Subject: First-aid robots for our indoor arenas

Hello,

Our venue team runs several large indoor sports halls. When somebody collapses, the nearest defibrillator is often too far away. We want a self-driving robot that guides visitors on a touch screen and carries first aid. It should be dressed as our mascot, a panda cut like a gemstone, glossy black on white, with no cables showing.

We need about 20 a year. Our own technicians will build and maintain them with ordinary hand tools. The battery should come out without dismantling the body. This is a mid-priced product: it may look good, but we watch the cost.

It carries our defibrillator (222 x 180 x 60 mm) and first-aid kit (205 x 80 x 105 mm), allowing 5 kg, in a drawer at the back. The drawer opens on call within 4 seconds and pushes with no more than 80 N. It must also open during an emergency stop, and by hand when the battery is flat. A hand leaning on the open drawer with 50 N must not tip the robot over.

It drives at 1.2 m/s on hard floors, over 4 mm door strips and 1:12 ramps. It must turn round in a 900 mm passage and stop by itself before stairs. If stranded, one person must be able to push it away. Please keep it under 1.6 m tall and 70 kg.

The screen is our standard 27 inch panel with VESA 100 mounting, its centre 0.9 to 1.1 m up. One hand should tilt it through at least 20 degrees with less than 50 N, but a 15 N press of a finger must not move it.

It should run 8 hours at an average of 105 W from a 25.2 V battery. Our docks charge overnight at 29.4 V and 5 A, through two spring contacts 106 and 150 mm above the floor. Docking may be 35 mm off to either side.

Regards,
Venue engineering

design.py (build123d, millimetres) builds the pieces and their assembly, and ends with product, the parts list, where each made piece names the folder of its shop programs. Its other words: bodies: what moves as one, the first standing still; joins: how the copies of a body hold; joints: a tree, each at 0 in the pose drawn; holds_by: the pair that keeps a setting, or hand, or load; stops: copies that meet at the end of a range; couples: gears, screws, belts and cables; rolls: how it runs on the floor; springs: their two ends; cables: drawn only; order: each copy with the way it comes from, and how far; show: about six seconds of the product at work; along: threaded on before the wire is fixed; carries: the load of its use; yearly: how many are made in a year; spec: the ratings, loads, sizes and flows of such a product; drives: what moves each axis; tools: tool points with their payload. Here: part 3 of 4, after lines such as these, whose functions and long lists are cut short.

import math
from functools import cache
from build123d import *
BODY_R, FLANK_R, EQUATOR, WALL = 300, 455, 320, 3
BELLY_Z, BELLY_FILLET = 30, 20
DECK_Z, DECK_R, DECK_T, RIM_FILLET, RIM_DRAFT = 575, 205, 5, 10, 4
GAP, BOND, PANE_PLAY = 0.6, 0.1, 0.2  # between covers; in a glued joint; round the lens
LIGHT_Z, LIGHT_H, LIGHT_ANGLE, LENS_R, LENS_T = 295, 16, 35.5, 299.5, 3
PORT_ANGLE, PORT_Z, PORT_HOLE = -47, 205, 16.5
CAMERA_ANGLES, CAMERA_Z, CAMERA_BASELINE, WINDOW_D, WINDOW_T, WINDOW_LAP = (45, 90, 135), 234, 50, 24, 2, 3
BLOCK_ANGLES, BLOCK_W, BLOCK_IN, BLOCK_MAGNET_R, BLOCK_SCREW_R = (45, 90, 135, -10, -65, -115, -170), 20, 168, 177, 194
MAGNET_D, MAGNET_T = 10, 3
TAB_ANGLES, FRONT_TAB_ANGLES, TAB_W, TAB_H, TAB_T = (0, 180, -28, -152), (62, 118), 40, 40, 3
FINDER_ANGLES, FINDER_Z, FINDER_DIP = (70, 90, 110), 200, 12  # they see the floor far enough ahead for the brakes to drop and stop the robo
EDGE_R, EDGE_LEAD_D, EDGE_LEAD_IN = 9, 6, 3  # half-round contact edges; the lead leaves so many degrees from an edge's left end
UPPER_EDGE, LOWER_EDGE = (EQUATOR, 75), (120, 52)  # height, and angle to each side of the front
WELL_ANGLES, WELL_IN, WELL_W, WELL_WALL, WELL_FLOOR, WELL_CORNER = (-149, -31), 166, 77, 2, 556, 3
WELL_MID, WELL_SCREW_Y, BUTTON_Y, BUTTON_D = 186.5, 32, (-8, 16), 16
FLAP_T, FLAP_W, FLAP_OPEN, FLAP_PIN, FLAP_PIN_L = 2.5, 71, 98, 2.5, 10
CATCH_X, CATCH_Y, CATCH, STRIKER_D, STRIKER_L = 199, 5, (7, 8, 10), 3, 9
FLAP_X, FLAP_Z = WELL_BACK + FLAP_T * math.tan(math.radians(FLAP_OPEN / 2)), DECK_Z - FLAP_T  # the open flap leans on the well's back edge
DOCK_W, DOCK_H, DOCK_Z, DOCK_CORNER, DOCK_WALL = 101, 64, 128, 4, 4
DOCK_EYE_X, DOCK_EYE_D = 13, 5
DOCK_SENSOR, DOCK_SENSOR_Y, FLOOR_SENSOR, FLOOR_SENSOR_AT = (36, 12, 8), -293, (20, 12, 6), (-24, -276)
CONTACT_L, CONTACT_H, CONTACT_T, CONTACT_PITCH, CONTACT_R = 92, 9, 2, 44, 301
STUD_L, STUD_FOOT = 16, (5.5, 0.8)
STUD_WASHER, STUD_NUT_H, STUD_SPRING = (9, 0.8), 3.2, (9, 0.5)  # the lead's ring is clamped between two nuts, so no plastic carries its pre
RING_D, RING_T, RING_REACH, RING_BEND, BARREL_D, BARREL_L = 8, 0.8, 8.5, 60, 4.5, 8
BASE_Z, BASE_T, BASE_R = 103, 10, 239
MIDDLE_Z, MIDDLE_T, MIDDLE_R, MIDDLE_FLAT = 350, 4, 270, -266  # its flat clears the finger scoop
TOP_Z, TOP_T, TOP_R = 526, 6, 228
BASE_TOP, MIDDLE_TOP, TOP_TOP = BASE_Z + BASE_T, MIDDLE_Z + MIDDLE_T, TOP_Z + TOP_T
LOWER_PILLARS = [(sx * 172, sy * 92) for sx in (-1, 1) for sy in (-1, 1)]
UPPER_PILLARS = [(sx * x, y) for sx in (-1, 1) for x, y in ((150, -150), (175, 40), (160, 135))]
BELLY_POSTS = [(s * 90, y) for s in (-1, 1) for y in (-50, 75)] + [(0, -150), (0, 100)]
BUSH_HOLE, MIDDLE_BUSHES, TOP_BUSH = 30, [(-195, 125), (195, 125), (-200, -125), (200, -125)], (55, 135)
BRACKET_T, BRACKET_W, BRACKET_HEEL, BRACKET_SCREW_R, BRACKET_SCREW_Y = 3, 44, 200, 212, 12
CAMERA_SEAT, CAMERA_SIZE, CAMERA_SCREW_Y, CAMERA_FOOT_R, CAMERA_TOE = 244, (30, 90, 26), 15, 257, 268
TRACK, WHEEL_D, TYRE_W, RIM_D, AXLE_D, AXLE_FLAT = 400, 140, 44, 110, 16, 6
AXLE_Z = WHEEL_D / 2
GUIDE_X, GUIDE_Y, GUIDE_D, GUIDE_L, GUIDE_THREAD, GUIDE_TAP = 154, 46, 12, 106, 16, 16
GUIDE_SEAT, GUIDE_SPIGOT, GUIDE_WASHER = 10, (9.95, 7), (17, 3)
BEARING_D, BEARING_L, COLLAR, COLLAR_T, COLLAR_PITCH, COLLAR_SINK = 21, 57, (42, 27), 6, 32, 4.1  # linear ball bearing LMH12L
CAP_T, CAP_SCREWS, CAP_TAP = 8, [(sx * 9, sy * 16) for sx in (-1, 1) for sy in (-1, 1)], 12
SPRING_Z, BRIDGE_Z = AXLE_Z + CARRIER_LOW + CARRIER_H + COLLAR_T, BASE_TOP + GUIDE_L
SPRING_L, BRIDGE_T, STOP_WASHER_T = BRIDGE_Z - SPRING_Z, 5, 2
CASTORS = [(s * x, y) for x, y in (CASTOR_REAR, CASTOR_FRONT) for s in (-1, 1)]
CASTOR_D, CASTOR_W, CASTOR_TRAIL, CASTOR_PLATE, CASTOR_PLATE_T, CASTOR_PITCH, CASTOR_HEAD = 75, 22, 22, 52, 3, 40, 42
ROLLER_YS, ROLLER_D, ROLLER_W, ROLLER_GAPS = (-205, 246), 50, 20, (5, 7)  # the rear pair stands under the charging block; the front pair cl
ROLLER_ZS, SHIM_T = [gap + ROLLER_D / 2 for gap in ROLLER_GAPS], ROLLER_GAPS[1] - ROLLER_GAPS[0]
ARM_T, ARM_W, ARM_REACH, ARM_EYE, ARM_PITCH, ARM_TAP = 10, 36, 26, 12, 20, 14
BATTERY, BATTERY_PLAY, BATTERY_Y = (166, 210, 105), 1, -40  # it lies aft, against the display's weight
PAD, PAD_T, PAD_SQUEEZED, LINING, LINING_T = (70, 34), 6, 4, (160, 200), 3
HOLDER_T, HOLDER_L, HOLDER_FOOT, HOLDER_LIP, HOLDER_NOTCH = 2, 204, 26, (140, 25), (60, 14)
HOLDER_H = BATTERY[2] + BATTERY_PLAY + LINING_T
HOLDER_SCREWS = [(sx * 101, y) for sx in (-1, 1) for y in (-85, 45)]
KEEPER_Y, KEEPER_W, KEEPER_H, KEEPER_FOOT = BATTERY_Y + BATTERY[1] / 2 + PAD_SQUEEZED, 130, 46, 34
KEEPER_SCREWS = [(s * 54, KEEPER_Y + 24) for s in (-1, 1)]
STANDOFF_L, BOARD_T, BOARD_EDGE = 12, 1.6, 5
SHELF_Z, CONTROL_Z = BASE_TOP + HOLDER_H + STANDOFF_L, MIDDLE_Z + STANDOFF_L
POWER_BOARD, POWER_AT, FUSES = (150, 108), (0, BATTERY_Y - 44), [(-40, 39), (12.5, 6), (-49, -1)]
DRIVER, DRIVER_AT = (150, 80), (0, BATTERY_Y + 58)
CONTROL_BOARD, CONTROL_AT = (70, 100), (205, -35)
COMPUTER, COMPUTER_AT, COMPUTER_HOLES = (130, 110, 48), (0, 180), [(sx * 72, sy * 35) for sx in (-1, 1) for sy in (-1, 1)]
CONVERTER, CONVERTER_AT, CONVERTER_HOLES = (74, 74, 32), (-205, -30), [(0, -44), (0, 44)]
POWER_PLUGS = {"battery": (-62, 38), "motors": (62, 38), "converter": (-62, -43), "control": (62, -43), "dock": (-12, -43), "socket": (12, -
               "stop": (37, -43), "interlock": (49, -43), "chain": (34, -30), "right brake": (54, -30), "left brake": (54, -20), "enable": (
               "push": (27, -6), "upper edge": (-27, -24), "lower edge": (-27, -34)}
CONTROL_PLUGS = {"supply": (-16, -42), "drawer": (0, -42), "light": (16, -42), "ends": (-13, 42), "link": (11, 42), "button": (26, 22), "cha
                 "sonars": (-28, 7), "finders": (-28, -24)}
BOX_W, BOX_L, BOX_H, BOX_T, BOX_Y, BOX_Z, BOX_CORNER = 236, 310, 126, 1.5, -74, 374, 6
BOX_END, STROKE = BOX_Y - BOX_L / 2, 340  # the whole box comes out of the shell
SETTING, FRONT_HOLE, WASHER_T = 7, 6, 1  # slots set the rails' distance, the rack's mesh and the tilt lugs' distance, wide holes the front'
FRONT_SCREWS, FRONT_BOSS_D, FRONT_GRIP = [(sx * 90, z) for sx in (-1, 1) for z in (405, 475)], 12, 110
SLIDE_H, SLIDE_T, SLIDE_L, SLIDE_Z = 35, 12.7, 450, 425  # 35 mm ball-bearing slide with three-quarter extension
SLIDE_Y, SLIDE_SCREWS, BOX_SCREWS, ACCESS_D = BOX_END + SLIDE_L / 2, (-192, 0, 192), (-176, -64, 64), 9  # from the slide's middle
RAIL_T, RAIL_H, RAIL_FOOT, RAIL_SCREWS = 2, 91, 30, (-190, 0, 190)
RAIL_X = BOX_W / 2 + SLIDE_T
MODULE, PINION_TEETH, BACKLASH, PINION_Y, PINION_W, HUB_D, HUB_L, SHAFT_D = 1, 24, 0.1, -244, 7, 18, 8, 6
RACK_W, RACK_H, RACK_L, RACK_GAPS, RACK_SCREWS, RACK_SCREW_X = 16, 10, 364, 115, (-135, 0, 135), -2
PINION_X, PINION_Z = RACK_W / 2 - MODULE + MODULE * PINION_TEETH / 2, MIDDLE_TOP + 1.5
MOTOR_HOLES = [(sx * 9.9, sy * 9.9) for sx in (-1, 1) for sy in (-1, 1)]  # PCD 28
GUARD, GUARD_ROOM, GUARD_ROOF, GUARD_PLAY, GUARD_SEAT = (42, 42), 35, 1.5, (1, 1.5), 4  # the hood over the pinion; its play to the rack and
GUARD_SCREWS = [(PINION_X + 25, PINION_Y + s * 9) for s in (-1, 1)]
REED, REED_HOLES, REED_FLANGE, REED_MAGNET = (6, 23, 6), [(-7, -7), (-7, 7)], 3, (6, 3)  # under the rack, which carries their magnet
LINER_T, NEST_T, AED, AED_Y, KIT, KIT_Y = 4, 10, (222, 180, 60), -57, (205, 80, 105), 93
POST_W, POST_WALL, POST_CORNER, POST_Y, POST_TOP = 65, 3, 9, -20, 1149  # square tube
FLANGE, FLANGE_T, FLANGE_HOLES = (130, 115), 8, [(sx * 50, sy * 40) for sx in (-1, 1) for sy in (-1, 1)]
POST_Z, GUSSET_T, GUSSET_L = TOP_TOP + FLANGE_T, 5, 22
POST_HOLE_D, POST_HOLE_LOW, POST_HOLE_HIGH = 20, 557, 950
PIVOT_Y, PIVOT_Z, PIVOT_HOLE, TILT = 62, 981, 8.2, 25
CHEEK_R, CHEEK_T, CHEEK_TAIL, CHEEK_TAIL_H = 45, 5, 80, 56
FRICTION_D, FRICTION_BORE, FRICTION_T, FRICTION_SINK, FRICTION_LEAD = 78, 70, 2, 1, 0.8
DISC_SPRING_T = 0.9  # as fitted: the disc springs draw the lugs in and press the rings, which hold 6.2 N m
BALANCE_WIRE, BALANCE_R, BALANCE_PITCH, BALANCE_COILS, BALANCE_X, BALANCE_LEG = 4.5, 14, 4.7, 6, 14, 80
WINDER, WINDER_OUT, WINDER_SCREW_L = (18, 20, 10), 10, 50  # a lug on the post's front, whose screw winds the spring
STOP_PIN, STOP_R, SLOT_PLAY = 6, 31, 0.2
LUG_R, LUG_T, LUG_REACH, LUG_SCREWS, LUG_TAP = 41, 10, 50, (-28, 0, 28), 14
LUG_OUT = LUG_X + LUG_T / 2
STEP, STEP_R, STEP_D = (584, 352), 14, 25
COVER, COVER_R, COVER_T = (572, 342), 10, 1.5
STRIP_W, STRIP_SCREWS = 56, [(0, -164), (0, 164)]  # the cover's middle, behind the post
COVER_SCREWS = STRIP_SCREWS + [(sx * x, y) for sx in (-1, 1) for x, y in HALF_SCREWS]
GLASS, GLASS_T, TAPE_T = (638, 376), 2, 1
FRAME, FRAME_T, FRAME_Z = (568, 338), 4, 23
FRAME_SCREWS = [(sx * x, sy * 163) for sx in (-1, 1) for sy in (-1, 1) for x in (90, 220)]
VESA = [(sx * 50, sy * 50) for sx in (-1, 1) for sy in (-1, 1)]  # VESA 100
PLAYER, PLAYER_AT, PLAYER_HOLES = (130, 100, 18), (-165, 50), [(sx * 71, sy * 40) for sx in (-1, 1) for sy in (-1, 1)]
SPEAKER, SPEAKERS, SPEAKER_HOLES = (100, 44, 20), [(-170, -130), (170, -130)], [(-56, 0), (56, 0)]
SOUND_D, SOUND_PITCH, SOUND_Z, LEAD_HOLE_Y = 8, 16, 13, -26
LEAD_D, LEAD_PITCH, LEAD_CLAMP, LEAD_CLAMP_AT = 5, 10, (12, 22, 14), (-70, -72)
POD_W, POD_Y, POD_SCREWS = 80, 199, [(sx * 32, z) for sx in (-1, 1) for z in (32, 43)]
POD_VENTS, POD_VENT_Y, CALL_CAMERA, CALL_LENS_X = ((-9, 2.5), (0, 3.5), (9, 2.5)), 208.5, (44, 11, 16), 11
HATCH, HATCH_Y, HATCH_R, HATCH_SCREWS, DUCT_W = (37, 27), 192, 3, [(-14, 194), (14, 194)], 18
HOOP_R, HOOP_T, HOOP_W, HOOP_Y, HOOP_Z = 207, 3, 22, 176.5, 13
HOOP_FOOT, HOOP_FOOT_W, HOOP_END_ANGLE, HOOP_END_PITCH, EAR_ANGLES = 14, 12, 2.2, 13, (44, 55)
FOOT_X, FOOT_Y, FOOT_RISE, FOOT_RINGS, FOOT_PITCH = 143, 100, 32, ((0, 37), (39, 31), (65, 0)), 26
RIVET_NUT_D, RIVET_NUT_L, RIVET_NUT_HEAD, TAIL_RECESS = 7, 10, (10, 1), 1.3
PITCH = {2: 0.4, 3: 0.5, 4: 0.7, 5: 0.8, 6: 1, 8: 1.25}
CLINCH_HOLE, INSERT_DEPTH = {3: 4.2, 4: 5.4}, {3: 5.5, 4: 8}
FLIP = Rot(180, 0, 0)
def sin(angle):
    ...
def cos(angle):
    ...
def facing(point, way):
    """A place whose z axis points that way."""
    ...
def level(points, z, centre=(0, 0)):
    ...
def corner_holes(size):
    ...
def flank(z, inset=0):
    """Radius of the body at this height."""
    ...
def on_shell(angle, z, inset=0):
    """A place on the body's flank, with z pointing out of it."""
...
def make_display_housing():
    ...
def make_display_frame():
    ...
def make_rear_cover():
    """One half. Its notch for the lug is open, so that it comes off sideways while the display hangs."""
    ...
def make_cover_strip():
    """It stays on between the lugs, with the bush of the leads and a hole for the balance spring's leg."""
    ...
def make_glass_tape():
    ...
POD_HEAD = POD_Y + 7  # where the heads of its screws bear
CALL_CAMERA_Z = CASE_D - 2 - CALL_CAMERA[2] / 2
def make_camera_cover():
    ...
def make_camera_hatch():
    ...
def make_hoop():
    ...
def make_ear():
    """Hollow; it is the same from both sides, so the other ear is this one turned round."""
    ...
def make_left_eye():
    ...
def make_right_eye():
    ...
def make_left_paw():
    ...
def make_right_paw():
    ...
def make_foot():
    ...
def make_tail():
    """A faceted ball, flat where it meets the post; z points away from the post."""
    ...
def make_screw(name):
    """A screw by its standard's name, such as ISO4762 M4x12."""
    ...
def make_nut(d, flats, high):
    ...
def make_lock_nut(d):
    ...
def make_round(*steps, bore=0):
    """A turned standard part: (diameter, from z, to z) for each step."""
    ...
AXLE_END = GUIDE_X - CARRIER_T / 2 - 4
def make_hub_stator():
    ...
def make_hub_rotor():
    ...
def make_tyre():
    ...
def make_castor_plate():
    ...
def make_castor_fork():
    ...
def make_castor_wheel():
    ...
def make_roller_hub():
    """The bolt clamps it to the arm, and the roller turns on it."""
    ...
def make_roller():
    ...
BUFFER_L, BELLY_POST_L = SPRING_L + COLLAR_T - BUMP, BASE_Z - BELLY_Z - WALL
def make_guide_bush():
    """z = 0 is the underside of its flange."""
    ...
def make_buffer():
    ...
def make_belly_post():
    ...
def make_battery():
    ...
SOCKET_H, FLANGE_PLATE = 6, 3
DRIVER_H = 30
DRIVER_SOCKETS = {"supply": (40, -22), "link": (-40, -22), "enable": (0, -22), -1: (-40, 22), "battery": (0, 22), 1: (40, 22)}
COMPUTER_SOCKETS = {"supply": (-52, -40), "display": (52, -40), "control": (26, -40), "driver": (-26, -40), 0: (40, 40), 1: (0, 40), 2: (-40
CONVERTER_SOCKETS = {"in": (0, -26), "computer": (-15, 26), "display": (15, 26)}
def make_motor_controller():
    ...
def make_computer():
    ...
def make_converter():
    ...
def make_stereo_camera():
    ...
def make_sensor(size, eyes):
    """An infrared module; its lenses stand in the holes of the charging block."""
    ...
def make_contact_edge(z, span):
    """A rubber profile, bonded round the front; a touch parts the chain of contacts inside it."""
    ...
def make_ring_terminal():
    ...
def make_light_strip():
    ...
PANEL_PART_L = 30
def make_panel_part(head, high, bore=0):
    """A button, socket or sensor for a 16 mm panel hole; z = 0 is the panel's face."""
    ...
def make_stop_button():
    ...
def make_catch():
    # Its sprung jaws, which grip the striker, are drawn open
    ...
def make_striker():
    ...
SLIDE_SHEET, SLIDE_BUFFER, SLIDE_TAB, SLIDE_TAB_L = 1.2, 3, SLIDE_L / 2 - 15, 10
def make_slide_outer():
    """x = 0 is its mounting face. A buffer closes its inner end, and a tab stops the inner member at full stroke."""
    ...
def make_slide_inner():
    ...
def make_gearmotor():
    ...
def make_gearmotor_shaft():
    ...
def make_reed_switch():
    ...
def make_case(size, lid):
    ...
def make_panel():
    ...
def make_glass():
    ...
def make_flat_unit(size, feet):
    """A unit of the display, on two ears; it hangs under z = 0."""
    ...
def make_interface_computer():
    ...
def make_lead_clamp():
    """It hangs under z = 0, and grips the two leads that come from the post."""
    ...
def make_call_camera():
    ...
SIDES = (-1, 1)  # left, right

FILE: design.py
HUBS = [Plane((s * TRACK / 2, 0, AXLE_Z), x_dir=(0, 0, -1), z_dir=(s, 0, 0)).location for s in SIDES]
CARRIERS = [Pos(s * GUIDE_X, 0, AXLE_Z) for s in SIDES]
CAMERAS = [Rot(0, 0, a) * Pos(CAMERA_SEAT, 0, CAMERA_Z) for a in CAMERA_ANGLES]
RIM_BLOCKS = [Rot(0, 0, a) for a in BLOCK_ANGLES]
WELLS = [Rot(0, 0, a) for a in WELL_ANGLES]
FLAPS = [well * Pos(FLAP_X, 0, FLAP_Z) * Rot(0, -angle, 0) for well, angle in zip(WELLS, (FLAP_OPEN, 0))]
BUTTONS = [well * Pos(WELL_MID, y, WELL_FLOOR) for well in WELLS for y in BUTTON_Y]
RAILS = [Pos(s * RAIL_X, SLIDE_Y, MIDDLE_TOP) * Rot(0, 0, 90 - 90 * s) for s in SIDES]
SLIDES = [Pos(s * RAIL_X, SLIDE_Y, SLIDE_Z) * Rot(0, 90 + 90 * s, 0) for s in SIDES]
BOX, RACK, PACK = Pos(0, BOX_Y, BOX_Z), Pos(0, BOX_Y, BOX_Z - RACK_H), Pos(0, BATTERY_Y, BASE_TOP)
MOTOR = Pos(PINION_X, PINION_Y, MIDDLE_Z)
POST = Pos(0, POST_Y, POST_Z)
TAIL = POST * POST_TAIL
STUDS = [Plane((0, CONTACT_T - CONTACT_R, z), x_dir=(0, 0, DOCK_Z - z), z_dir=(0, 1, 0)).location for z in CONTACT_LEVELS]
STUD_SEAT = DOCK_WALL + 0.05
RINGS = [place * Pos(0, 0, STUD_SEAT + STUD_WASHER[1] + STUD_NUT_H) for place in STUDS]
ARMS = [Plane((0, y, z), x_dir=(0, y, 0), z_dir=(y, 0, 0)).location * Pos(0, 0, -ARM_T / 2) for y, z in zip(ROLLER_YS, ROLLER_ZS)]
ROLLERS = [facing((s * ARM_T / 2, y, z), (s, 0, 0)) for y, z in zip(ROLLER_YS, ROLLER_ZS) for s in SIDES]
WINDER_AT = (BALANCE_X, POST_Y + POST_W / 2 + WINDER_OUT)
PIVOT = Pos(0, PIVOT_Y, PIVOT_Z)
DISPLAY = PIVOT * Rot(90 + TILT, 0, 0) * Rot(0, 180, 0) * Pos(0, 0, LUG_REACH)
LUGS = [PIVOT * Rot(TILT, 0, 0) * Plane.YZ.offset(s * LUG_OUT).location * Rot(90 + 90 * s, 0, 0) for s in SIDES]
BALANCE = PIVOT * Plane((BALANCE_X, 0, 0), x_dir=(0, 0, 1), z_dir=(-1, 0, 0)).location
EARS = [DISPLAY, DISPLAY * Pos(0, 0, 2 * HOOP_Z) * Rot(0, 180, 0)]
SCREW = {  # machine screws in metal are set with threadlocker
    "Castor screw": "ISO4762 M5x10", "Guide screw": "ISO4762 M6x16", "Axle screw": "ISO4762 M5x16", "Buffer screw": "ISO4762 M6x12",
    "Holder screw": "ISO4762 M5x10", "Board screw": "ISO4762 M3x8", "Controller screw": "ISO4762 M3x8", "Camera screw": "ISO4762 M3x8",
    "Bracket screw": "ISO4762 M5x10", "Pillar screw": "ISO4762 M6x20", "Unit screw": "ISO4762 M4x10", "Motor screw": "ISO7380 M3x8",
    "Rail screw": "ISO4762 M4x10", "Slide screw": "ISO7380 M4x6", "Reed screw": "ISO7380 M3x8", "Box screw": "ISO7380 M4x6",
    "Rack screw": "ISO7380 M4x10", "Front screw": "TAPPING 4.2x16", "Pinion screw": "ISO4026 M3x6", "Flange bolt": "ISO4762 M8x25",
    "Belly screw": "ISO7380 M5x12", "Dock screw": "ISO4762 M4x8", "Block screw": "ISO4762 M4x16", "Well screw": "ISO4762 M4x30",
    "Foot screw": "TAPPING 3.5x13", "Post cap screw": "ISO7380 M4x12", "Pivot bolt": "ISO4017 M8x110", "Lug screw": "ISO7380 M5x16",
    "Frame screw": "ISO7380 M4x10", "Panel screw": "ISO7380 M4x10", "Display unit screw": "ISO4762 M3x8", "Cover screw": "ISO7045 M3x5",
    "Camera cover screw": "TAPPING 2.2x13", "Hatch screw": "TAPPING 2.2x6.5", "Ornament screw": "TAPPING 2.9x25", "Ear screw": "ISO10642 M3x8",
    "Hoop screw": "ISO10642 M3x12", "Keeper screw": "ISO4762 M5x10", "Service screw": "ISO7380 M4x8", "Stop screw": f"ISO4026 M{STOP_PIN}x16",
    "Lead clamp screw": "ISO4762 M3x20", "Bush screw": "ISO4762 M4x10", "Deck screw": "ISO7380 M6x8", "Arm screw": "ISO10642 M6x20",
    "Roller bolt": "ISO4762 M6x60", "Guard screw": "ISO4762 M3x8", "Winding screw": f"ISO7380 M8x{WINDER_SCREW_L}",
}


def screws(name, places):
    return [place * make_screw(SCREW[name]) for place in places]


def under(points, z, centre=(0, 0)):
    return [place * FLIP for place in level(points, z, centre)]


def on_display(places):
    return [DISPLAY * place for place in places]


if __name__ == "__main__":
    rim_block, seam_tab, window, well, flap, contact = make_rim_block(), make_seam_tab(), make_camera_window(), make_switch_well(), make_flap(), make_contact()
    lower_pillar, upper_pillar, camera_bracket, camera = make_lower_pillar(), make_upper_pillar(), make_camera_bracket(), make_stereo_camera()
    carrier, axle_cap, guide_post, spring, stop_washer = make_axle_carrier(), make_axle_cap(), make_guide_post(), make_wheel_spring(), make_stop_washer()
    bridge, buffer, belly_post, lock_nut = make_spring_bridge(), make_buffer(), make_belly_post(), make_lock_nut(8)
    stator, rotor, tyre = make_hub_stator(), make_hub_rotor(), make_tyre()
    castor_plate, castor_fork, castor_wheel = make_castor_plate(), make_castor_fork(), make_castor_wheel()
    rail, slide_outer, slide_inner, reed = make_slide_rail(), make_slide_outer(), make_slide_inner(), make_reed_switch()
    gusset, cheek, lug, friction_ring, ear, foot = make_gusset(), make_cheek(), make_tilt_lug(), make_friction_ring(), make_ear(), make_foot()
    speaker, catch, striker = make_flat_unit(SPEAKER, SPEAKER_HOLES), make_catch(), make_striker()
    lower_panel_lug, upper_panel_lug, sensor_seat = make_lower_panel_lug(), make_upper_panel_lug(), make_sensor_seat()
    magnet, panel_nut = make_round((MAGNET_D, 0, MAGNET_T)), make_nut(BUTTON_D, 19, 3)
    clinch_m3, clinch_m4 = make_round((CLINCH_HOLE[3], -0.9, 0), (6.3, 0, 1.5), bore=3), make_round((CLINCH_HOLE[4], -0.9, 0), (7.9, 0, 2), bore=4)
    standoff, insert_m3, insert_m4 = make_round((CLINCH_HOLE[3], 0, STANDOFF_L), bore=3), make_round((4, -4, 0), bore=3), make_round((5, -6, 0), bore=4)
    bush, post_bush = make_round((BUSH_HOLE, -7, 0), (BUSH_HOLE + 4, 0, 1.5), bore=BUSH_HOLE - 3), make_round((POST_HOLE_D, -5, 0), (POST_HOLE_D + 3, 0, 1.5), bore=POST_HOLE_D - 3)
    guide_bush, guide_washer = make_guide_bush(), make_round((GUIDE_WASHER[0], 0, GUIDE_WASHER[1]), bore=6.4)
    rear_cover, roller_arm, roller_hub, roller, roller_nut = make_rear_cover(), make_roller_arm(), make_roller_hub(), make_roller(), make_lock_nut(6)
    sonar, finder, recessed_switch = make_panel_part(14, 3), make_panel_part(0, 0, 11), make_panel_part(0, 0, 13)
    stud_nut, ring_terminal = make_nut(4, 7, STUD_NUT_H), make_ring_terminal()

    assembly = Compound(children=[
        Pos(0, 0, BASE_Z) * make_base_plate(),  # Base plate-1
        *[Pos(x, y) * Rot(0, 0, a) * castor_plate for (x, y), a in zip(CASTORS, CASTOR_TURNS)],  # Castor plate
        *[place * castor_fork for place in level(CASTORS, 0)],  # Castor fork
        *[place * Rot(0, 90, 0) * castor_wheel for place in level(CASTORS, CASTOR_D / 2, (0, CASTOR_TRAIL))],  # Castor wheel
        *screws("Castor screw", under(CASTOR_SCREWS, BASE_Z - CASTOR_PLATE_T)),  # Castor screw
        *[place * roller_arm for place in ARMS],  # Roller arm
        Pos(0, ROLLER_YS[0] + ARM_REACH, BASE_Z - SHIM_T) * make_roller_shim(),  # Roller shim-1
        *screws("Arm screw", level(ARM_SCREWS, BASE_TOP)),  # Arm screw
        *[place * roller_hub for place in ROLLERS],  # Roller hub
        *[place * roller for place in ROLLERS],  # Roller
        *screws("Roller bolt", [place * Pos(0, 0, ROLLER_W) for place in ROLLERS[::2]]),  # Roller bolt
        *[place * Pos(0, 0, ROLLER_W) * roller_nut for place in ROLLERS[1::2]],  # Roller nut
        *[place * guide_post for place in level(GUIDES, BASE_TOP)],  # Guide post
        *[place * guide_washer for place in under(GUIDES, BASE_Z)],  # Guide washer
        *screws("Guide screw", under(GUIDES, BASE_Z - GUIDE_WASHER[1])),  # Guide screw
        *[place * stop_washer for place in level(GUIDES, BASE_TOP)],  # Stop washer
        *[place * carrier for place in CARRIERS],  # Axle carrier
        *[place * guide_bush for place in level(GUIDES, SPRING_Z - COLLAR_T)],  # Guide bush
        *screws("Bush screw", [place * hole for place in CARRIERS for hole in level(COLLAR_SCREWS, SPRING_Z - COLLAR_SINK - AXLE_Z)]),  # Bush screw
        *[place * stator for place in HUBS],  # Hub stator
        *[place * rotor for place in HUBS],  # Hub rotor
        *[place * tyre for place in HUBS],  # Tyre
        *[place * Pos(0, 0, -AXLE_FLAT - CAP_T) * axle_cap for place in CARRIERS],  # Axle cap
        *screws("Axle screw", [place * hole for place in CARRIERS for hole in under(CAP_SCREWS, -AXLE_FLAT - CAP_T)]),  # Axle screw
        *[place * spring for place in level(GUIDES, SPRING_Z)],  # Wheel spring
        *[Pos(s * GUIDE_X, 0, BRIDGE_Z) * bridge for s in SIDES],  # Spring bridge
        *[Pos(s * GUIDE_X, 0, BRIDGE_Z) * buffer for s in SIDES],  # Buffer
        *screws("Buffer screw", [Pos(s * GUIDE_X, 0, BRIDGE_Z + BRIDGE_T) for s in SIDES]),  # Buffer screw
        *[place * lock_nut for place in level(GUIDES, BRIDGE_Z + BRIDGE_T)],  # Guide nut
        *[place * belly_post for place in level(BELLY_POSTS, BELLY_Z + WALL)],  # Belly post
        PACK * make_battery(),  # Battery-1
        Pos(0, 0, BASE_TOP) * make_battery_keeper(),  # Battery keeper-1
        Pos(0, KEEPER_Y, BASE_TOP + KEEPER_H - PAD[1] / 2 - 3) * Rot(90, 0, 0) * make_battery_pad(),  # Battery pad-1
        *screws("Keeper screw", level(KEEPER_SCREWS, BASE_TOP + BRACKET_T)),  # Keeper screw
        PACK * Pos(0, 0, HOLDER_H) * make_battery_holder(),  # Battery holder-1
        PACK * Pos(0, 0, HOLDER_H - LINING_T) * make_holder_lining(),  # Holder lining-1
        *screws("Holder screw", level(HOLDER_SCREWS, BASE_TOP + HOLDER_T)),  # Holder screw
        *[place * standoff for place in level(SHELF_POSTS, SHELF_Z - STANDOFF_L) + level(corner_holes(CONTROL_BOARD), MIDDLE_Z, CONTROL_AT)],  # Standoff
        Pos(*POWER_AT, SHELF_Z) * make_power_board(),  # Power board-1
        Pos(*CONTROL_AT, CONTROL_Z) * make_control_board(),  # Control board-1
        *screws("Board screw", level(corner_holes(POWER_BOARD), SHELF_Z + BOARD_T, POWER_AT) + level(corner_holes(CONTROL_BOARD), CONTROL_Z + BOARD_T, CONTROL_AT)),  # Board screw
        Pos(*DRIVER_AT, SHELF_Z) * make_motor_controller(),  # Motor controller-1
        *screws("Controller screw", level(corner_holes(DRIVER), SHELF_Z + FLANGE_PLATE, DRIVER_AT)),  # Controller screw
        *[Rot(0, 0, a) * Pos(0, 0, MIDDLE_Z) * FLIP * camera_bracket for a in CAMERA_ANGLES],  # Camera bracket
        *[place * camera for place in CAMERAS],  # Stereo camera
        *screws("Camera screw", [place * facing((-BRACKET_T, s * CAMERA_SCREW_Y, 0), (-1, 0, 0)) for place in CAMERAS for s in SIDES]),  # Camera screw
        Rot(0, 0, -90) * Pos(0, 0, BASE_TOP) * make_dock_bracket(),  # Dock bracket-1
        *screws("Bracket screw", level(BRACKET_SCREWS, BASE_TOP + BRACKET_T)),  # Bracket screw
        *[place * lower_pillar for place in level(LOWER_PILLARS, BASE_TOP)],  # Lower pillar
        Pos(0, 0, MIDDLE_Z) * make_middle_plate(),  # Middle plate-1
        *[place * upper_pillar for place in level(UPPER_PILLARS, MIDDLE_TOP)],  # Upper pillar
        Pos(0, 0, TOP_Z) * make_top_plate(),  # Top plate-1
        *screws("Pillar screw", under(LOWER_PILLARS, BASE_Z) + level(LOWER_PILLARS, MIDDLE_TOP) + under(UPPER_PILLARS, MIDDLE_Z) + level(UPPER_PILLARS, TOP_TOP)),  # Pillar screw
        *[place * clinch_m4 for place in under(MIDDLE_NUTS, MIDDLE_Z) + under(CAMERA_FEET, MIDDLE_Z - BRACKET_T)],  # Plate nut
        *[place * bush for place in level(MIDDLE_BUSHES, MIDDLE_TOP) + level([TOP_BUSH], TOP_TOP) + on_display(under([(0, LEAD_HOLE_Y)], 0))],  # Cable bush
        Pos(*COMPUTER_AT, MIDDLE_TOP) * make_computer(),  # Navigation computer-1
        Pos(*CONVERTER_AT, MIDDLE_TOP) * make_converter(),  # Converter-1
        *screws("Unit screw", level(COMPUTER_FEET + CONVERTER_FEET, MIDDLE_TOP + FLANGE_PLATE) + level(CAMERA_FEET, MIDDLE_TOP)),  # Unit screw
        MOTOR * make_gearmotor(),  # Drawer motor-1
        MOTOR * make_gearmotor_shaft(),  # Drawer motor shaft-1
        *screws("Motor screw", level(MOTOR_HOLES, MIDDLE_TOP, (PINION_X, PINION_Y))),  # Motor screw
        Pos(PINION_X, PINION_Y, PINION_Z) * make_pinion(),  # Pinion-1
        *screws("Pinion screw", [facing((PINION_X + SHAFT_D / 2 + 5.5, PINION_Y, PINION_Z + HUB_L / 2), (1, 0, 0))]),  # Pinion screw
        Pos(0, 0, MIDDLE_TOP) * make_pinion_guard(),  # Pinion guard-1
        *screws("Guard screw", level(GUARD_SCREWS, MIDDLE_TOP + GUARD_SEAT)),  # Guard screw
        *[place * rail for place in RAILS],  # Slide rail
        *screws("Rail screw", level(RAIL_FEET, MIDDLE_TOP + RAIL_T)),  # Rail screw
        *[place * slide_outer for place in SLIDES],  # Slide outer
        *[place * slide_inner for place in SLIDES],  # Slide inner
        *[place * clinch_m4 for place in [rail_place * hole for rail_place in RAILS for hole in RAIL_HOLES] + [BOX * hole for hole in BOX_HOLES]],  # Slide nut
        *screws("Slide screw", [place * hole * Pos(0, 0, -RAIL_T - SLIDE_SHEET) * FLIP for place in RAILS for hole in RAIL_HOLES]),  # Slide screw
        *[place * reed for place in level(REED_PLACES, MIDDLE_TOP)],  # Reed switch
        *screws("Reed screw", level(REED_FEET, MIDDLE_TOP + REED_FLANGE)),  # Reed screw
        BOX * make_drawer_box(),  # Drawer box-1
        *screws("Box screw", [BOX * hole * Pos(0, 0, -BOX_T - SLIDE_SHEET) * FLIP for hole in BOX_HOLES]),  # Box screw
        RACK * make_rack(),  # Rack-1
        *screws("Rack screw", [Pos(RACK_SCREW_X, BOX_Y + y, BOX_Z + BOX_T) for y in RACK_SCREWS]),  # Rack screw
        RACK * RACK_MAGNET * FLIP * make_round((REED_MAGNET[0], 0, REED_MAGNET[1])),  # Drawer magnet-1
        make_drawer_front(),  # Drawer front-1
        *[facing((x, BOX_END + BOX_T, z), (0, 1, 0)) * make_round((12, 0, WASHER_T), bore=4.3) for x, z in FRONT_SCREWS],  # Front washer
        *screws("Front screw", [facing((x, BOX_END + BOX_T + WASHER_T, z), (0, 1, 0)) for x, z in FRONT_SCREWS]),  # Front screw
        Pos(0, BOX_Y, BOX_Z + BOX_T) * make_drawer_liner(),  # Drawer liner-1
        Pos(0, BOX_Y, BOX_Z + BOX_T + LINER_T) * make_foam_nest(),  # Foam nest-1
        Pos(0, BOX_Y + AED_Y, BOX_Z + BOX_T + LINER_T) * make_case(AED, (120, 110)),  # Defibrillator-1
        Pos(0, BOX_Y + KIT_Y, BOX_Z + BOX_T + LINER_T) * make_case(KIT, (100, 20)),  # First-aid kit-1
        make_lower_shell(),  # Lower shell-1
        *screws("Belly screw", under(BELLY_POSTS, BELLY_Z)),  # Belly screw
        *[Rot(0, 0, a) * seam_tab for a in TAB_ANGLES + FRONT_TAB_ANGLES],  # Seam tab
        *[Rot(0, 0, a) * lower_panel_lug for a, _ in SERVICE_PLACES[:2]],  # Lower panel lug
        *[Rot(0, 0, a) * upper_panel_lug for a, _ in SERVICE_PLACES[2:]],  # Upper panel lug
        *[place * Pos(0, 0, -WALL - 2 * BOND) * insert_m4 for place in SERVICE_SCREWS],  # Lug insert
        make_service_panel(),  # Service panel-1
        *[Rot(0, 0, a) * sensor_seat for a in FINDER_ANGLES],  # Sensor seat
        *screws("Service screw", SERVICE_SCREWS),  # Service screw
        Pos(0, 0, LIGHT_Z) * make_light_lens(),  # Light lens-1
        Pos(0, 0, LIGHT_Z) * make_light_strip(),  # Light strip-1
        *[place * Pos(0, 0, -WALL - WINDOW_SAG - WINDOW_T) * window for place in WINDOWS],  # Camera window
        *[place * sonar for place in SONARS],  # Sonar
        *[place * finder for place in FINDERS],  # Drop sensor
        *[place * Pos(0, 0, -WALL - 0.2) * FLIP * panel_nut for place in SONARS + FINDERS],  # Sensor nut
        make_contact_edge(*UPPER_EDGE),  # Upper contact edge-1
        make_contact_edge(*LOWER_EDGE),  # Lower contact edge-1
        PORT * recessed_switch,  # Power button-1
        on_shell(PORT_ANGLE, PORT_Z, WALL + 0.2) * FLIP * panel_nut,  # Port nut-1
        make_charging_block(),  # Charging block-1
        *[Pos(0, 0, z) * contact for z in CONTACT_LEVELS],  # Contact
        *[place * make_round((STUD_FOOT[0], 0, STUD_FOOT[1]), (4, 0, STUD_L)) for place in STUDS],  # Contact stud
        *[place * Pos(0, 0, STUD_SEAT) * make_round((STUD_WASHER[0], 0, STUD_WASHER[1]), bore=4.3) for place in STUDS],  # Contact washer
        *[place * Pos(0, 0, z) * stud_nut for z in (-STUD_NUT_H, RING_T + STUD_SPRING[1]) for place in RINGS],  # Contact nut
        *[place * ring_terminal for place in RINGS],  # Ring terminal
        *[place * Pos(0, 0, RING_T) * make_round((STUD_SPRING[0], 0, STUD_SPRING[1]), bore=4.3) for place in RINGS],  # Spring washer
        DOCK_SENSOR_SEAT * make_sensor(DOCK_SENSOR, (-DOCK_EYE_X, DOCK_EYE_X)),  # Dock sensor-1
        FLOOR_SENSOR_SEAT * make_sensor(FLOOR_SENSOR, (0,)),  # Floor sensor-1
        *[place * insert_m4 for place in DOCK_BOSSES],  # Dock insert
        *screws("Dock screw", [place * Pos(0, 0, BRACKET_T) for place in DOCK_BOSSES]),  # Dock screw
        make_front_shell(),  # Front shell-1
        make_rear_shell(),  # Rear shell-1
        *[place * rim_block for place in RIM_BLOCKS],  # Rim block
        *screws("Block screw", level(BLOCK_SCREWS, TOP_TOP + 8)),  # Block screw
        *[place * Pos(BLOCK_MAGNET_R, 0, DECK_Z - DECK_T - MAGNET_T) * magnet for place in RIM_BLOCKS],  # Block magnet
        *[place * well for place in WELLS],  # Switch well
        *screws("Well screw", level(WELL_SCREWS, WELL_FLOOR)),  # Well screw
        BUTTONS[0] * make_stop_button(),  # Stop button-1
        BUTTONS[1] * recessed_switch,  # Brake release switch-1
        BUTTONS[2] * make_panel_part(0, 0, 13),  # Charge socket-1
        BUTTONS[3] * make_panel_part(13, 4),  # Drawer button-1
        *[place * Pos(0, 0, -3) * FLIP * panel_nut for place in BUTTONS],  # Button nut
        *[place * flap for place in FLAPS],  # Flap
        *[place * facing((0, s * WELL_W / 2, 0), (0, -s, 0)) * make_round((FLAP_PIN, 0, FLAP_PIN_L)) for place in FLAPS for s in SIDES],  # Flap pin
        *[place * Pos(CATCH_X, CATCH_Y, WELL_FLOOR) * catch for place in WELLS],  # Flap catch
        *[place * Pos(CATCH_X - FLAP_X, CATCH_Y, 0) * striker for place in FLAPS],  # Flap striker

        Pos(0, 0, DECK_Z - DECK_T) * make_front_deck(),  # Front deck-1
        Pos(0, 0, DECK_Z - DECK_T) * make_rear_deck(),  # Rear deck-1
        *[place * Pos(BLOCK_MAGNET_R, 0, DECK_Z - DECK_T) * magnet for place in RIM_BLOCKS],  # Deck magnet
        *[Pos(s * FOOT_X, FOOT_Y, DECK_Z) * foot for s in SIDES],  # Foot
        *screws("Foot screw", under(FOOT_SCREWS, DECK_Z - DECK_T)),  # Foot screw
        Pos(0, POST_Y, TOP_TOP) * make_post_flange(),  # Post flange-1
        POST * make_post(),  # Post-1
        *[POST * Rot(0, 0, 90 - 90 * s) * Pos(-GUSSET_T / 2, POST_W / 2, 0) * Plane.YZ.location * gusset for s in SIDES],  # Gusset
        *[PIVOT * Plane.YZ.offset(s * (POST_W + CHEEK_T) / 2 - CHEEK_T / 2).location * cheek for s in SIDES],  # Cheek
        Pos(*WINDER_AT, WINDER_TOP - WINDER[2]) * make_winder_lug(),  # Winder lug-1
        *screws("Winding screw", [Pos(*WINDER_AT, WINDER_TOP)]),  # Winding screw
        *screws("Flange bolt", level(FLANGE_HOLES, POST_Z, (0, POST_Y))),  # Flange bolt
        *[place * lock_nut for place in under(FLANGE_HOLES, TOP_Z, (0, POST_Y))],  # Flange nut
        *[POST * place * post_bush for place in POST_HOLES],  # Post bush
        *screws("Deck screw", [POST * place for place in POST_THREADS]),  # Deck screw
        Pos(0, POST_Y, POST_TOP) * make_post_cap(),  # Post cap-1
        *screws("Post cap screw", [POST * POST_CAP_SCREW]),  # Post cap screw
        TAIL * make_tail(),  # Tail-1
        TAIL * Pos(0, 0, TAIL_RECESS) * FLIP * make_round((6, -8, 0), bore=5),  # Tail insert-1
        TAIL * Pos(0, 0, 10) * make_round((5, -20, 0)),  # Tail stud-1
        TAIL * make_round((RIVET_NUT_D, -RIVET_NUT_L, 0), (RIVET_NUT_HEAD[0], 0, RIVET_NUT_HEAD[1]), bore=5),  # Rivet nut-1
        PIVOT * Plane.YZ.offset(-SLEEVE_L / 2).location * make_crush_sleeve(),  # Crush sleeve-1
        BALANCE * make_balance_spring(),  # Balance spring-1
        *[place * Pos(0, 0, LUG_T - FRICTION_SINK) * friction_ring for place in LUGS],  # Friction ring
        *[PIVOT * facing((s * LUG_OUT, 0, 0), (s, 0, 0)) * make_round((20, 0, DISC_SPRING_T), bore=PIVOT_HOLE) for s in SIDES],  # Disc spring
        *screws("Pivot bolt", [PIVOT * facing((-LUG_OUT - DISC_SPRING_T, 0, 0), (-1, 0, 0))]),  # Pivot bolt
        PIVOT * facing((LUG_OUT + DISC_SPRING_T, 0, 0), (1, 0, 0)) * lock_nut,  # Pivot nut-1
        *[place * lug for place in LUGS],  # Tilt lug
        *screws("Stop screw", [PIVOT * facing((s * LUG_OUT, STOP_R * cos(TILT), STOP_R * sin(TILT)), (s, 0, 0)) for s in SIDES]),  # Stop screw
        DISPLAY * make_display_housing(),  # Display housing-1
        *[place * insert_m3 for place in on_display(under(COVER_SCREWS, COVER_T))],  # Cover insert
        *[place * insert_m4 for place in on_display(level(FRAME_SCREWS, FRAME_Z))],  # Frame insert
        DISPLAY * Pos(0, 0, FRAME_Z) * make_display_frame(),  # Display frame-1
        *[place * clinch_m3 for place in on_display(level(FRAME_NUTS, FRAME_Z + FRAME_T))],  # Frame nut
        *screws("Lug screw", on_display(level(LUG_FEET, FRAME_Z + FRAME_T))),  # Lug screw
        *screws("Frame screw", on_display(level(FRAME_SCREWS, FRAME_Z + FRAME_T))),  # Frame screw
        DISPLAY * make_panel(),  # LCD panel-1
        *screws("Panel screw", on_display(under(VESA, FRAME_Z))),  # Panel screw
        DISPLAY * Pos(0, 0, GLASS_Z - TAPE_T) * make_glass_tape(),  # Glass tape-1
        DISPLAY * Pos(0, 0, GLASS_Z) * make_glass(),  # Touch glass-1
        DISPLAY * Pos(*PLAYER_AT, FRAME_Z) * make_interface_computer(),  # Interface computer-1
        *[place * speaker for place in on_display(level(SPEAKERS, FRAME_Z))],  # Speaker
        *screws("Display unit screw", on_display(under(PLAYER_FEET + SPEAKER_FEET, FRAME_Z - 2))),  # Display unit screw
        DISPLAY * Pos(*LEAD_CLAMP_AT, FRAME_Z) * make_lead_clamp(),  # Lead clamp-1
        *screws("Lead clamp screw", on_display(under([LEAD_CLAMP_AT], FRAME_Z - LEAD_CLAMP[2]))),  # Lead clamp screw
        DISPLAY * make_camera_cover(),  # Camera cover-1
        DISPLAY * Pos(0, POD_Y + CALL_CAMERA[1] / 2, CALL_CAMERA_Z) * make_call_camera(),  # Call camera-1
        *screws("Camera cover screw", on_display([facing((x, POD_HEAD, z), (0, 1, 0)) for x, z in POD_SCREWS])),  # Camera cover screw
        DISPLAY * Pos(0, 0, STEP_D) * make_camera_hatch(),  # Camera hatch-1
        *screws("Hatch screw", on_display(under(HATCH_SCREWS, STEP_D))),  # Hatch screw
        DISPLAY * make_cover_strip(),  # Cover strip-1
        *[DISPLAY * Rot(0, 0, 90 - 90 * s) * rear_cover for s in SIDES],  # Rear cover
        *screws("Cover screw", on_display(under(COVER_SCREWS, 0))),  # Cover screw
        DISPLAY * make_left_eye(),  # Left eye-1
        DISPLAY * make_right_eye(),  # Right eye-1
        DISPLAY * make_left_paw(),  # Left paw-1
        DISPLAY * make_right_paw(),  # Right paw-1
        *screws("Ornament screw", on_display(under(EYE_HOLES + PAW_HOLES, STEP_D + RIM_SINK))),  # Ornament screw
        DISPLAY * make_hoop(),  # Hoop-1
        *screws("Hoop screw", on_display(HOOP_ENDS)),  # Hoop screw
        *[place * ear for place in EARS],  # Ear
        *[place * Pos(0, 0, -HOOP_T) * insert_m3 for place in on_display(EAR_SCREWS)],  # Ear insert
        *screws("Ear screw", on_display(EAR_SCREWS)),  # Ear screw
    ])


# ---------------------------------------------------------------- the product


def some(piece, count, first=1):
    return [f"{piece}-{k}" for k in range(first, first + count)]


def made(name, material, finish, **more):
    return {name: {"folder": name.lower().replace(" ", "_"), "material": material, "finish": finish, **more}}


def bought(name, what, finish=None, material=None, grams=None, **more):
    given = {"finish": finish, "material": material, "grams": grams}
    return {name: {"bought": what, **{key: value for key, value in given.items() if value}, **more}}


def contact_edge(name, z, span, grams):
    length = 2 * math.radians(span) * flank(z)
    return bought(name, f"rubber safety contact edge {2 * EDGE_R} x {EDGE_R}, {length:.0f} long, normally closed, 24 V 1.5 A", "#d5d7d4 plastic", "rubber EPDM", grams)


def thread(d, start, end, male=False, pitch=None):
    return {"male": male, "d": d, "pitch": pitch or PITCH[d], "from": list(start), "to": list(end)}


def spot(place, *point):
    return tuple((place * Pos(*point)).position)


def way(place):
    return list(Vector(spot(place, 0, 0, 1)) - place.position)


def put(copies, direction, travel):
    return {"put": [copies] if isinstance(copies, str) else copies, "from": list(direction), "travel": travel}


def each(piece, places, travel, first=1):
    """One step a copy, each along its own axis."""
    return [put(f"{piece}-{first + k}", way(place), travel) for k, place in enumerate(places)]


def group(name, first, steps, direction, travel):
    return [{"group": name, "steps": [{"put": [first]}, *steps]}, put("@" + name, direction, travel)]


def cable(d, finish, *route):
    """A cable through the corners of its route, on bends of 3.3 diameters; a body's name holds for the corners after it."""
    corners, body = [], "frame"
    for item in route:
        if isinstance(item, str):
            body = item
        else:
            corners.append((body, Vector(item)))
    ways = [(b - a).normalized() for (_, a), (_, b) in zip(corners, corners[1:])]
    through = [(*corners[0], ways[0])]
    for (body, corner), a, b in zip(corners[1:], ways, ways[1:]):
        reach = 3.3 * d * math.tan(math.radians(a.get_angle(b)) / 2)
        through += [(body, corner - a * reach, a), (body, corner + b * reach, b)]
    through.append((*corners[-1], ways[-1]))
    return {"d": d, "finish": finish, "through": [[body, [round(v, 1) for v in point], [round(v, 3) for v in heading]] for body, point, heading in through]}


def rise(centre, offset, z, to):
    """From an upright socket to the height at which its cable runs."""
    x, y = centre[0] + offset[0], centre[1] + offset[1]
    return [(x, y, z), (x, y, to)]


def power(plug, to):
    return rise(POWER_AT, POWER_PLUGS[plug], SHELF_Z + BOARD_T + PLUG_H, to)


def control(plug, to):
    return rise(CONTROL_AT, CONTROL_PLUGS[plug], CONTROL_Z + BOARD_T + PLUG_H, to)


def driver(socket, to):
    return rise(DRIVER_AT, DRIVER_SOCKETS[socket], SHELF_Z + DRIVER_H + SOCKET_H, to)


def computer(socket, to):
    return rise(COMPUTER_AT, COMPUTER_SOCKETS[socket], MIDDLE_TOP + COMPUTER[2] + SOCKET_H, to)


def converter(socket, to):
    return rise(CONVERTER_AT, CONVERTER_SOCKETS[socket], MIDDLE_TOP + CONVERTER[2] + SOCKET_H, to)


def button(k, to):
    return rise(spot(BUTTONS[k], 0, 0, 0), (0, 0), WELL_FLOOR - PANEL_PART_L, to)


def from_battery(gland, out, to):
    return [spot(PACK * gland, 0, 0, 8), *rise(spot(PACK * gland, 0, 0, out), (0, 0), spot(PACK * gland, 0, 0, 0)[2], to)]


def from_axle(s, y):
    """Up through the base plate; from there it hangs slack, for the springing."""
    return [f"{NAMES[s > 0]} carrier", (s * AXLE_END, y, AXLE_Z), *rise((s * (AXLE_END - 21), y), (0, 0), AXLE_Z, 140), "frame"]


def from_dock(x, s, to):
    """Through the shell and the bracket's notch, above or below their middle, and up behind the battery."""
    return [(x, -flank(DOCK_Z) - 15, DOCK_Z + s * 3), *rise((x, -172 - s * 8), (0, 0), DOCK_Z + s * 3, to)]


def from_sensor(place, side):
    """The sensors of one row are looped through, by sockets in their sides; side 1 is the one toward the robot's left."""
    return [spot(place, 0, side * (BUTTON_D / 2 + out), 4 - PANEL_PART_L) for out in (0, 14)]


def inside(*points):
    return [spot(DISPLAY, x, y, z[0] if z else SOUND_Z) for x, y, *z in points]


def up_the_post(s, start):
    """Through the top plate, into the post's side, out under the pivot with slack for the tilt, and to the interface computer."""
    x, y, low = s * 3.5, POST_Y + s * 3.5, LEAD_CLAMP_AT[1] + s * LEAD_PITCH / 2
    return [*rise(TOP_BUSH, (-s * 6, s * 6), start, POST_HOLE_LOW), (75 - s * 4, y, POST_HOLE_LOW), (x, y, POST_HOLE_LOW), (x, y, POST_HOLE_HIGH), (x, 35, POST_HOLE_HIGH),
            (x, 70, POST_HOLE_HIGH - 14), "display", *inside((-x, LEAD_HOLE_Y + 4, -22), (-x, LEAD_HOLE_Y - 4), (-x, low), (-135 + s * 10, low), (-135 + s * 10, PLAYER_LOW))]


PLUG_H, PLAYER_LOW, PLAYER_HIGH = 7, PLAYER_AT[1] - PLAYER[1] / 2, PLAYER_AT[1] + PLAYER[1] / 2
FRONT_LEFT, FRONT_RIGHT, REAR_LEFT, REAR_RIGHT = MIDDLE_BUSHES
X, Y, Z = Vector(1, 0, 0), Vector(0, 1, 0), Vector(0, 0, 1)
FRONT, TOP = Vector(0, cos(TILT), sin(TILT)), Vector(0, -sin(TILT), cos(TILT))  # of the display
NAMES = ("left", "right")
WHITE, BLACK, RED, ALUMINIUM, SHEET, STEEL = "#e9ebe8 paint", "#0d0d0f paint", "#a50e1a paint", "aluminium 6061-T6", "aluminium 5052-H32", "mild steel S235"
HUB_MOTOR = "5.5 inch brushless hub motor 24 V 150 W with tyre, spring-applied brake 2.5 N m 24 V 7 W, two sealed ball bearings, Hall sensors and 1024-line encoder"
CASTOR = "swivel plate castor 75 mm, polyurethane, 60 kg"
ROLLER = "anti-tip wheel 50 x 20, polyurethane, on a steel hub for M6, 60 kg"
SLIDE = "ball-bearing drawer slide 35 x 12.7 x 450, travel 340, 35 kg, with hold-shut detent of 15 N and rubber end stops"
GEARMOTOR = "DC gear motor 36 mm 24 V 10 W 30:1, 100 rpm, with Hall encoder"
PANEL_THREAD = [thread(BUTTON_D, (0, 0, 0), (0, 0, -PANEL_PART_L), True, 1)]
PANEL_NUT = dict(finish="chrome", material="brass", grams=3, threads=[thread(BUTTON_D, (0, 0, 0), (0, 0, 3), pitch=1)])
FRONT_BLOCKS, REAR_BLOCKS = sum(a > 0 for a in BLOCK_ANGLES), sum(a < 0 for a in BLOCK_ANGLES)
PER_TOOTH = math.pi * MODULE * PINION_TEETH / 360  # mm of drawer a degree of pinion


def wheel_steps(k):
    return group(f"{NAMES[k]} drive", f"Axle carrier-{k + 1}", [
        put([f"Hub stator-{k + 1}", f"Hub rotor-{k + 1}", f"Tyre-{k + 1}"], -Z, 130), put(f"Axle cap-{k + 1}", -Z, 80), put(some("Axle screw", 4, 4 * k + 1), -Z, 80)], Z, 240)


def rail_steps(k):
    inward = X * -SIDES[k]
    return group(f"{NAMES[k]} rail", f"Slide rail-{k + 1}", [
        put(some("Slide nut", 3, 3 * k + 1), -inward, 20), put([f"Slide outer-{k + 1}", f"Slide inner-{k + 1}"], inward, 40), put(some("Slide screw", 3, 3 * k + 1), inward, 40)], Z, 200)


def roller_steps(k):
    left, right = ([f"Roller hub-{n}", f"Roller-{n}"] for n in (2 * k - 1, 2 * k))
    return group(f"rollers {k}", f"Roller arm-{k}", [put(left, -X, 30), put(f"Roller bolt-{k}", -X, 70), put(right, X, 40), put(f"Roller nut-{k}", X, 20)], -Z, 40)


def sensor_steps(piece, places, first_nut):
    return [*each(piece, places, 50), *each("Sensor nut", [place * FLIP for place in places], 40, first_nut)]


def contact_steps(k):
    return [*group(f"contact {k}", f"Contact-{k}", [put(f"Contact stud-{k}", Y, 20)], -Y, 30),
            *(put(copy, Y, 60) for copy in (f"Contact washer-{k}", f"Contact nut-{k}", f"Ring terminal-{k}", f"Spring washer-{k}", f"Contact nut-{k + 2}"))]


def tab_steps(angles, first):
    return [put(f"Seam tab-{k}", (-cos(a), -sin(a), 0), 30) for k, a in enumerate(angles, first)]


DISPLAY_STEPS = [
    put(some("Cover insert", len(COVER_SCREWS)), -FRONT, 20), put(some("Frame insert", len(FRAME_SCREWS)), FRONT, 40),
    *group("display frame", "Display frame-1", [
        put(some("Frame nut", len(FRAME_NUTS)), FRONT, 20),
        *(step for k, s in enumerate(SIDES, 1) for step in group(f"lug {k}", f"Tilt lug-{k}", [put(f"Friction ring-{k}", X * -s, 20)], -FRONT, 40)),
        put(some("Lug screw", len(LUG_FEET)), FRONT, 30)], FRONT, 170),
    put(some("Frame screw", len(FRAME_SCREWS)), FRONT, 40), put("LCD panel-1", FRONT, 50), put(some("Panel screw", 4), -FRONT, 50),
    put("Glass tape-1", FRONT, 20), put("Touch glass-1", FRONT, 20),
    put(["Interface computer-1", *some("Speaker", 2)], -FRONT, 50), put(some("Display unit screw", 8), -FRONT, 50),
    *group("camera", "Camera cover-1", [put("Call camera-1", -TOP, 30)], TOP, 40), put(some("Camera cover screw", 4), TOP, 40),
    put("Camera hatch-1", -FRONT, 40), put(some("Hatch screw", 2), -FRONT, 40),
    *group("cover strip", "Cover strip-1", [put("Cable bush-6", -FRONT, 20)], -FRONT, 120), put(some("Cover screw", len(STRIP_SCREWS)), -FRONT, 20),
    put(["Left eye-1", "Right eye-1"], FRONT, 50), put(["Left paw-1", "Right paw-1"], TOP, 50), put(some("Ornament screw", 8), -FRONT, 60),
    *group("hoop", "Hoop-1", [step for k, a in enumerate((sum(EAR_ANGLES) / 2, 180 - sum(EAR_ANGLES) / 2)) for step in group(
        f"{NAMES[k]} ear", f"Ear-{k + 1}", each("Ear insert", on_display(EAR_SCREWS[2 * k:2 * k + 2]), 20, 2 * k + 1), way(DISPLAY * on_hoop(a, HOOP_R)), 40)]
        + each("Ear screw", on_display(EAR_SCREWS), 20), TOP, 130),
    *each("Hoop screw", on_display(HOOP_ENDS), 20),
]
DISPLAY_COPIES = [copy for piece, count in {
    "Display housing": 1, "Cover insert": len(COVER_SCREWS), "Frame insert": len(FRAME_SCREWS), "Display frame": 1, "Frame nut": len(FRAME_NUTS), "Tilt lug": 2, "Stop screw": 2,
    "Lug screw": len(LUG_FEET), "Frame screw": len(FRAME_SCREWS), "LCD panel": 1, "Panel screw": 4, "Glass tape": 1, "Touch glass": 1, "Interface computer": 1,
    "Speaker": 2, "Display unit screw": 8, "Camera cover": 1, "Call camera": 1, "Camera cover screw": 4, "Camera hatch": 1, "Hatch screw": 2, "Rear cover": 2,
    "Cover screw": len(COVER_SCREWS), "Left eye": 1, "Right eye": 1, "Left paw": 1, "Right paw": 1, "Ornament screw": 8, "Hoop": 1, "Hoop screw": 4, "Ear": 2,
    "Ear insert": 4, "Ear screw": 4, "Lead clamp": 1, "Lead clamp screw": 1, "Cover strip": 1, "Friction ring": 2}.items() for copy in some(piece, count)] + ["Cable bush-6"]
PANEL_LUGS = some("Lower panel lug", 2) + some("Upper panel lug", 2)
OVER_WHEEL = ["Castor screw-11", "Castor screw-16"]  # the front castors are swivelled aside for the driver
CAMERA_NUTS = some("Plate nut", len(CAMERA_FEET), len(MIDDLE_NUTS) + 1)

product = {
    "name": "Panda first-aid service robot",
    "yearly": 20,
    "pieces": {
        **made("Lower shell", "ABS", WHITE), **made("Front shell", "ABS", WHITE), **made("Rear shell", "ABS", WHITE),
        **made("Service panel", "ABS", WHITE), **made("Lower panel lug", "PA12", "white plastic"), **made("Upper panel lug", "PA12", "white plastic"),
        **made("Front deck", "ABS", WHITE), **made("Rear deck", "ABS", WHITE),
        **made("Rim block", "PA12", "white plastic"), **made("Seam tab", "PA12", "white plastic"), **made("Sensor seat", "PA12", "white plastic"),
        **made("Switch well", "PA12", WHITE), **made("Flap", "PA12", WHITE),
        **made("Light lens", "acrylic", "#ff3355 plastic"), **made("Camera window", "acrylic", "clear"),
        **made("Charging block", "PA12", WHITE), **made("Contact", "brass C260", "nickel"),
        **made("Base plate", STEEL, "zinc steel"), **made("Middle plate", SHEET, "aluminium"), **made("Top plate", SHEET, "aluminium"),
        **made("Lower pillar", ALUMINIUM, "aluminium"), **made("Upper pillar", ALUMINIUM, "aluminium"),
        **made("Camera bracket", STEEL, "zinc steel"), **made("Dock bracket", STEEL, "zinc steel"),
        **made("Axle carrier", ALUMINIUM, "aluminium"), **made("Axle cap", STEEL, "zinc steel"), **made("Guide post", "hardened shaft steel", "steel"),
        **made("Wheel spring", "spring steel", "steel"), **made("Stop washer", "rubber NBR", "black rubber"), **made("Spring bridge", STEEL, "zinc steel"),
        **made("Roller arm", STEEL, "zinc steel"), **made("Roller shim", SHEET, "aluminium"), **made("Pinion guard", "PA12", "white plastic"), **made("Winder lug", ALUMINIUM, "aluminium"),
        **made("Battery holder", SHEET, "aluminium"), **made("Holder lining", "foam", "black rubber"),
        **made("Battery keeper", STEEL, "zinc steel"), **made("Battery pad", "foam", "black rubber"),
        **made("Power board", "FR4", "green plastic"), **made("Control board", "FR4", "green plastic"),
        **made("Slide rail", SHEET, "aluminium"), **made("Drawer box", SHEET, WHITE), **made("Drawer front", "PA12", RED),
        **made("Rack", "acetal (POM)", "white plastic"), **made("Pinion", "brass C360", "brass"),
        **made("Drawer liner", "foam", "dark grey plastic"), **made("Foam nest", "foam", "dark grey plastic"),
        **made("Post", ALUMINIUM, "aluminium"), **made("Post flange", ALUMINIUM, "aluminium"), **made("Gusset", ALUMINIUM, "aluminium"),
        **made("Cheek", ALUMINIUM, "aluminium"), **made("Post cap", ALUMINIUM, "aluminium"), **made("Crush sleeve", ALUMINIUM, "aluminium"),
        **made("Friction ring", "phenolic laminate", "dark grey plastic"), **made("Tilt lug", ALUMINIUM, WHITE), **made("Balance spring", "spring steel", "steel"),
        **made("Display housing", "ABS", WHITE), **made("Display frame", SHEET, "aluminium"), **made("Rear cover", SHEET, WHITE), **made("Cover strip", SHEET, WHITE),
        **made("Glass tape", "foam", "black rubber"), **made("Camera cover", "PA12", WHITE), **made("Camera hatch", "ABS", WHITE), **made("Hoop", "spring steel", WHITE),
        **{name: piece for ornament in ("Ear", "Left eye", "Right eye", "Left paw", "Right paw", "Foot", "Tail") for name, piece in made(ornament, "PA12", BLACK).items()},
        **{name: {"bought": size} for name, size in SCREW.items()}, **{name: {"bought": SCREW[name], "finish": "blackened steel"} for name in ("Deck screw", "Ornament screw")},
        **bought("Guide nut", "ISO7040 M8"), **bought("Flange nut", "ISO7040 M8"), **bought("Pivot nut", "ISO7040 M8"), **bought("Roller nut", "ISO7040 M6"),
        **bought("Contact nut", "ISO4032 M4", "brass", "brass"), **bought("Contact washer", "ISO7089 M4"), **bought("Spring washer", "DIN137 M4"),
        **bought("Ring terminal", "crimp ring terminal M4 for 1.5 mm2, angled, tinned copper", "steel", "copper", 1),
        **bought("Standoff", f"STANDOFF M3x{STANDOFF_L}"), **bought("Plate nut", "CLINCH M4"), **bought("Slide nut", "CLINCH M4"), **bought("Frame nut", "CLINCH M3"),
        **bought("Contact stud", f"brass weld stud M4 x {STUD_L}", "brass", "brass", 1, threads=[thread(4, (0, 0, 1), (0, 0, STUD_L), True)]),
        **bought("Cover insert", "INSERT M3x4"), **bought("Ear insert", "INSERT M3x4"), **bought("Frame insert", "INSERT M4x6"), **bought("Lug insert", "INSERT M4x6"),
        **bought("Dock insert", "INSERT M4x6"), **bought("Tail insert", "INSERT M5x8"),
        **bought("Rivet nut", "blind rivet nut M5, aluminium, flat head", "aluminium", "aluminium", 1, threads=[thread(5, (0, 0, -POST_WALL), (0, 0, -RIVET_NUT_L))]),
        **bought("Tail stud", "ROD M5x20"), **bought("Flap pin", f"ISO2338 {FLAP_PIN}x{FLAP_PIN_L}"), **bought("Front washer", "washer DIN 9021 4.3 x 12 x 1", "zinc steel", "steel", 0.8),
        **{name: {"bought": f"MAGNET {MAGNET_D}x{MAGNET_T}"} for name in ("Block magnet", "Deck magnet")}, **bought("Drawer magnet", f"MAGNET {REED_MAGNET[0]}x{REED_MAGNET[1]}"),
        **bought("Disc spring", "disc spring DIN 2093 20 x 8.2 x 0.6, free height 1.3", "blackened steel", "spring steel", 1.2),
        **bought("Guide bush", "flanged linear ball bearing LMH12LUU 12 x 21 x 57", "steel", "steel", 110), **bought("Guide washer", "heavy washer DIN 7349 6.4 x 17 x 3", "zinc steel", "steel", 4.6),
        **bought("Buffer", "rubber buffer 25 x 30 with M6 thread", "black rubber", "rubber", 26, threads=[thread(6, (0, 0, 0), (0, 0, -9))]),
        **bought("Belly post", "hexagon spacer M5 x 70, male and female", "zinc steel", "steel", 46,
                 threads=[thread(5, (0, 0, 0), (0, 0, 12)), thread(5, (0, 0, BELLY_POST_L), (0, 0, BELLY_POST_L + BASE_T), True)]),
        **bought("Cable bush", "nylon cable bush for a 30 mm hole", "black plastic", "PA6", 2), **bought("Post bush", "nylon cable bush for a 20 mm hole", "black plastic", "PA6", 1),
        **bought("Lead clamp", "nylon twin cable clamp for 5 mm leads", "black plastic", "PA6", 4),
        **bought("Hub stator", HUB_MOTOR, "steel", "steel", 1400), **bought("Hub rotor", HUB_MOTOR, "black paint", "aluminium", 1100), **bought("Tyre", HUB_MOTOR, "black rubber", "rubber", 300),
        **bought("Castor plate", CASTOR, "zinc steel", "steel", 115), **bought("Castor fork", CASTOR, "zinc steel", "steel", 125), **bought("Castor wheel", CASTOR, "dark grey plastic", "PA6", 100),
        **bought("Roller hub", ROLLER, "zinc steel", "steel", 15), **bought("Roller", ROLLER, "dark grey plastic", "PA6", 38),
        **bought("Battery", "lithium-ion battery 25.2 V 35 Ah with handle, protection board, thermistor and RS485 gauge", "#1f5fc4 plastic", "ABS", 6000),
        **bought("Motor controller", "two-channel brushless motor controller 24 V 2 x 15 A, RS485, with enable input", "dark grey paint", "aluminium", 430),
        **bought("Navigation computer", "fanless navigation computer 12 V 25 W with inertial unit and Wi-Fi", "dark grey paint", "aluminium", 850),
        **bought("Converter", "DC converter 24 V to 12 V 10 A", "aluminium", "aluminium", 280),
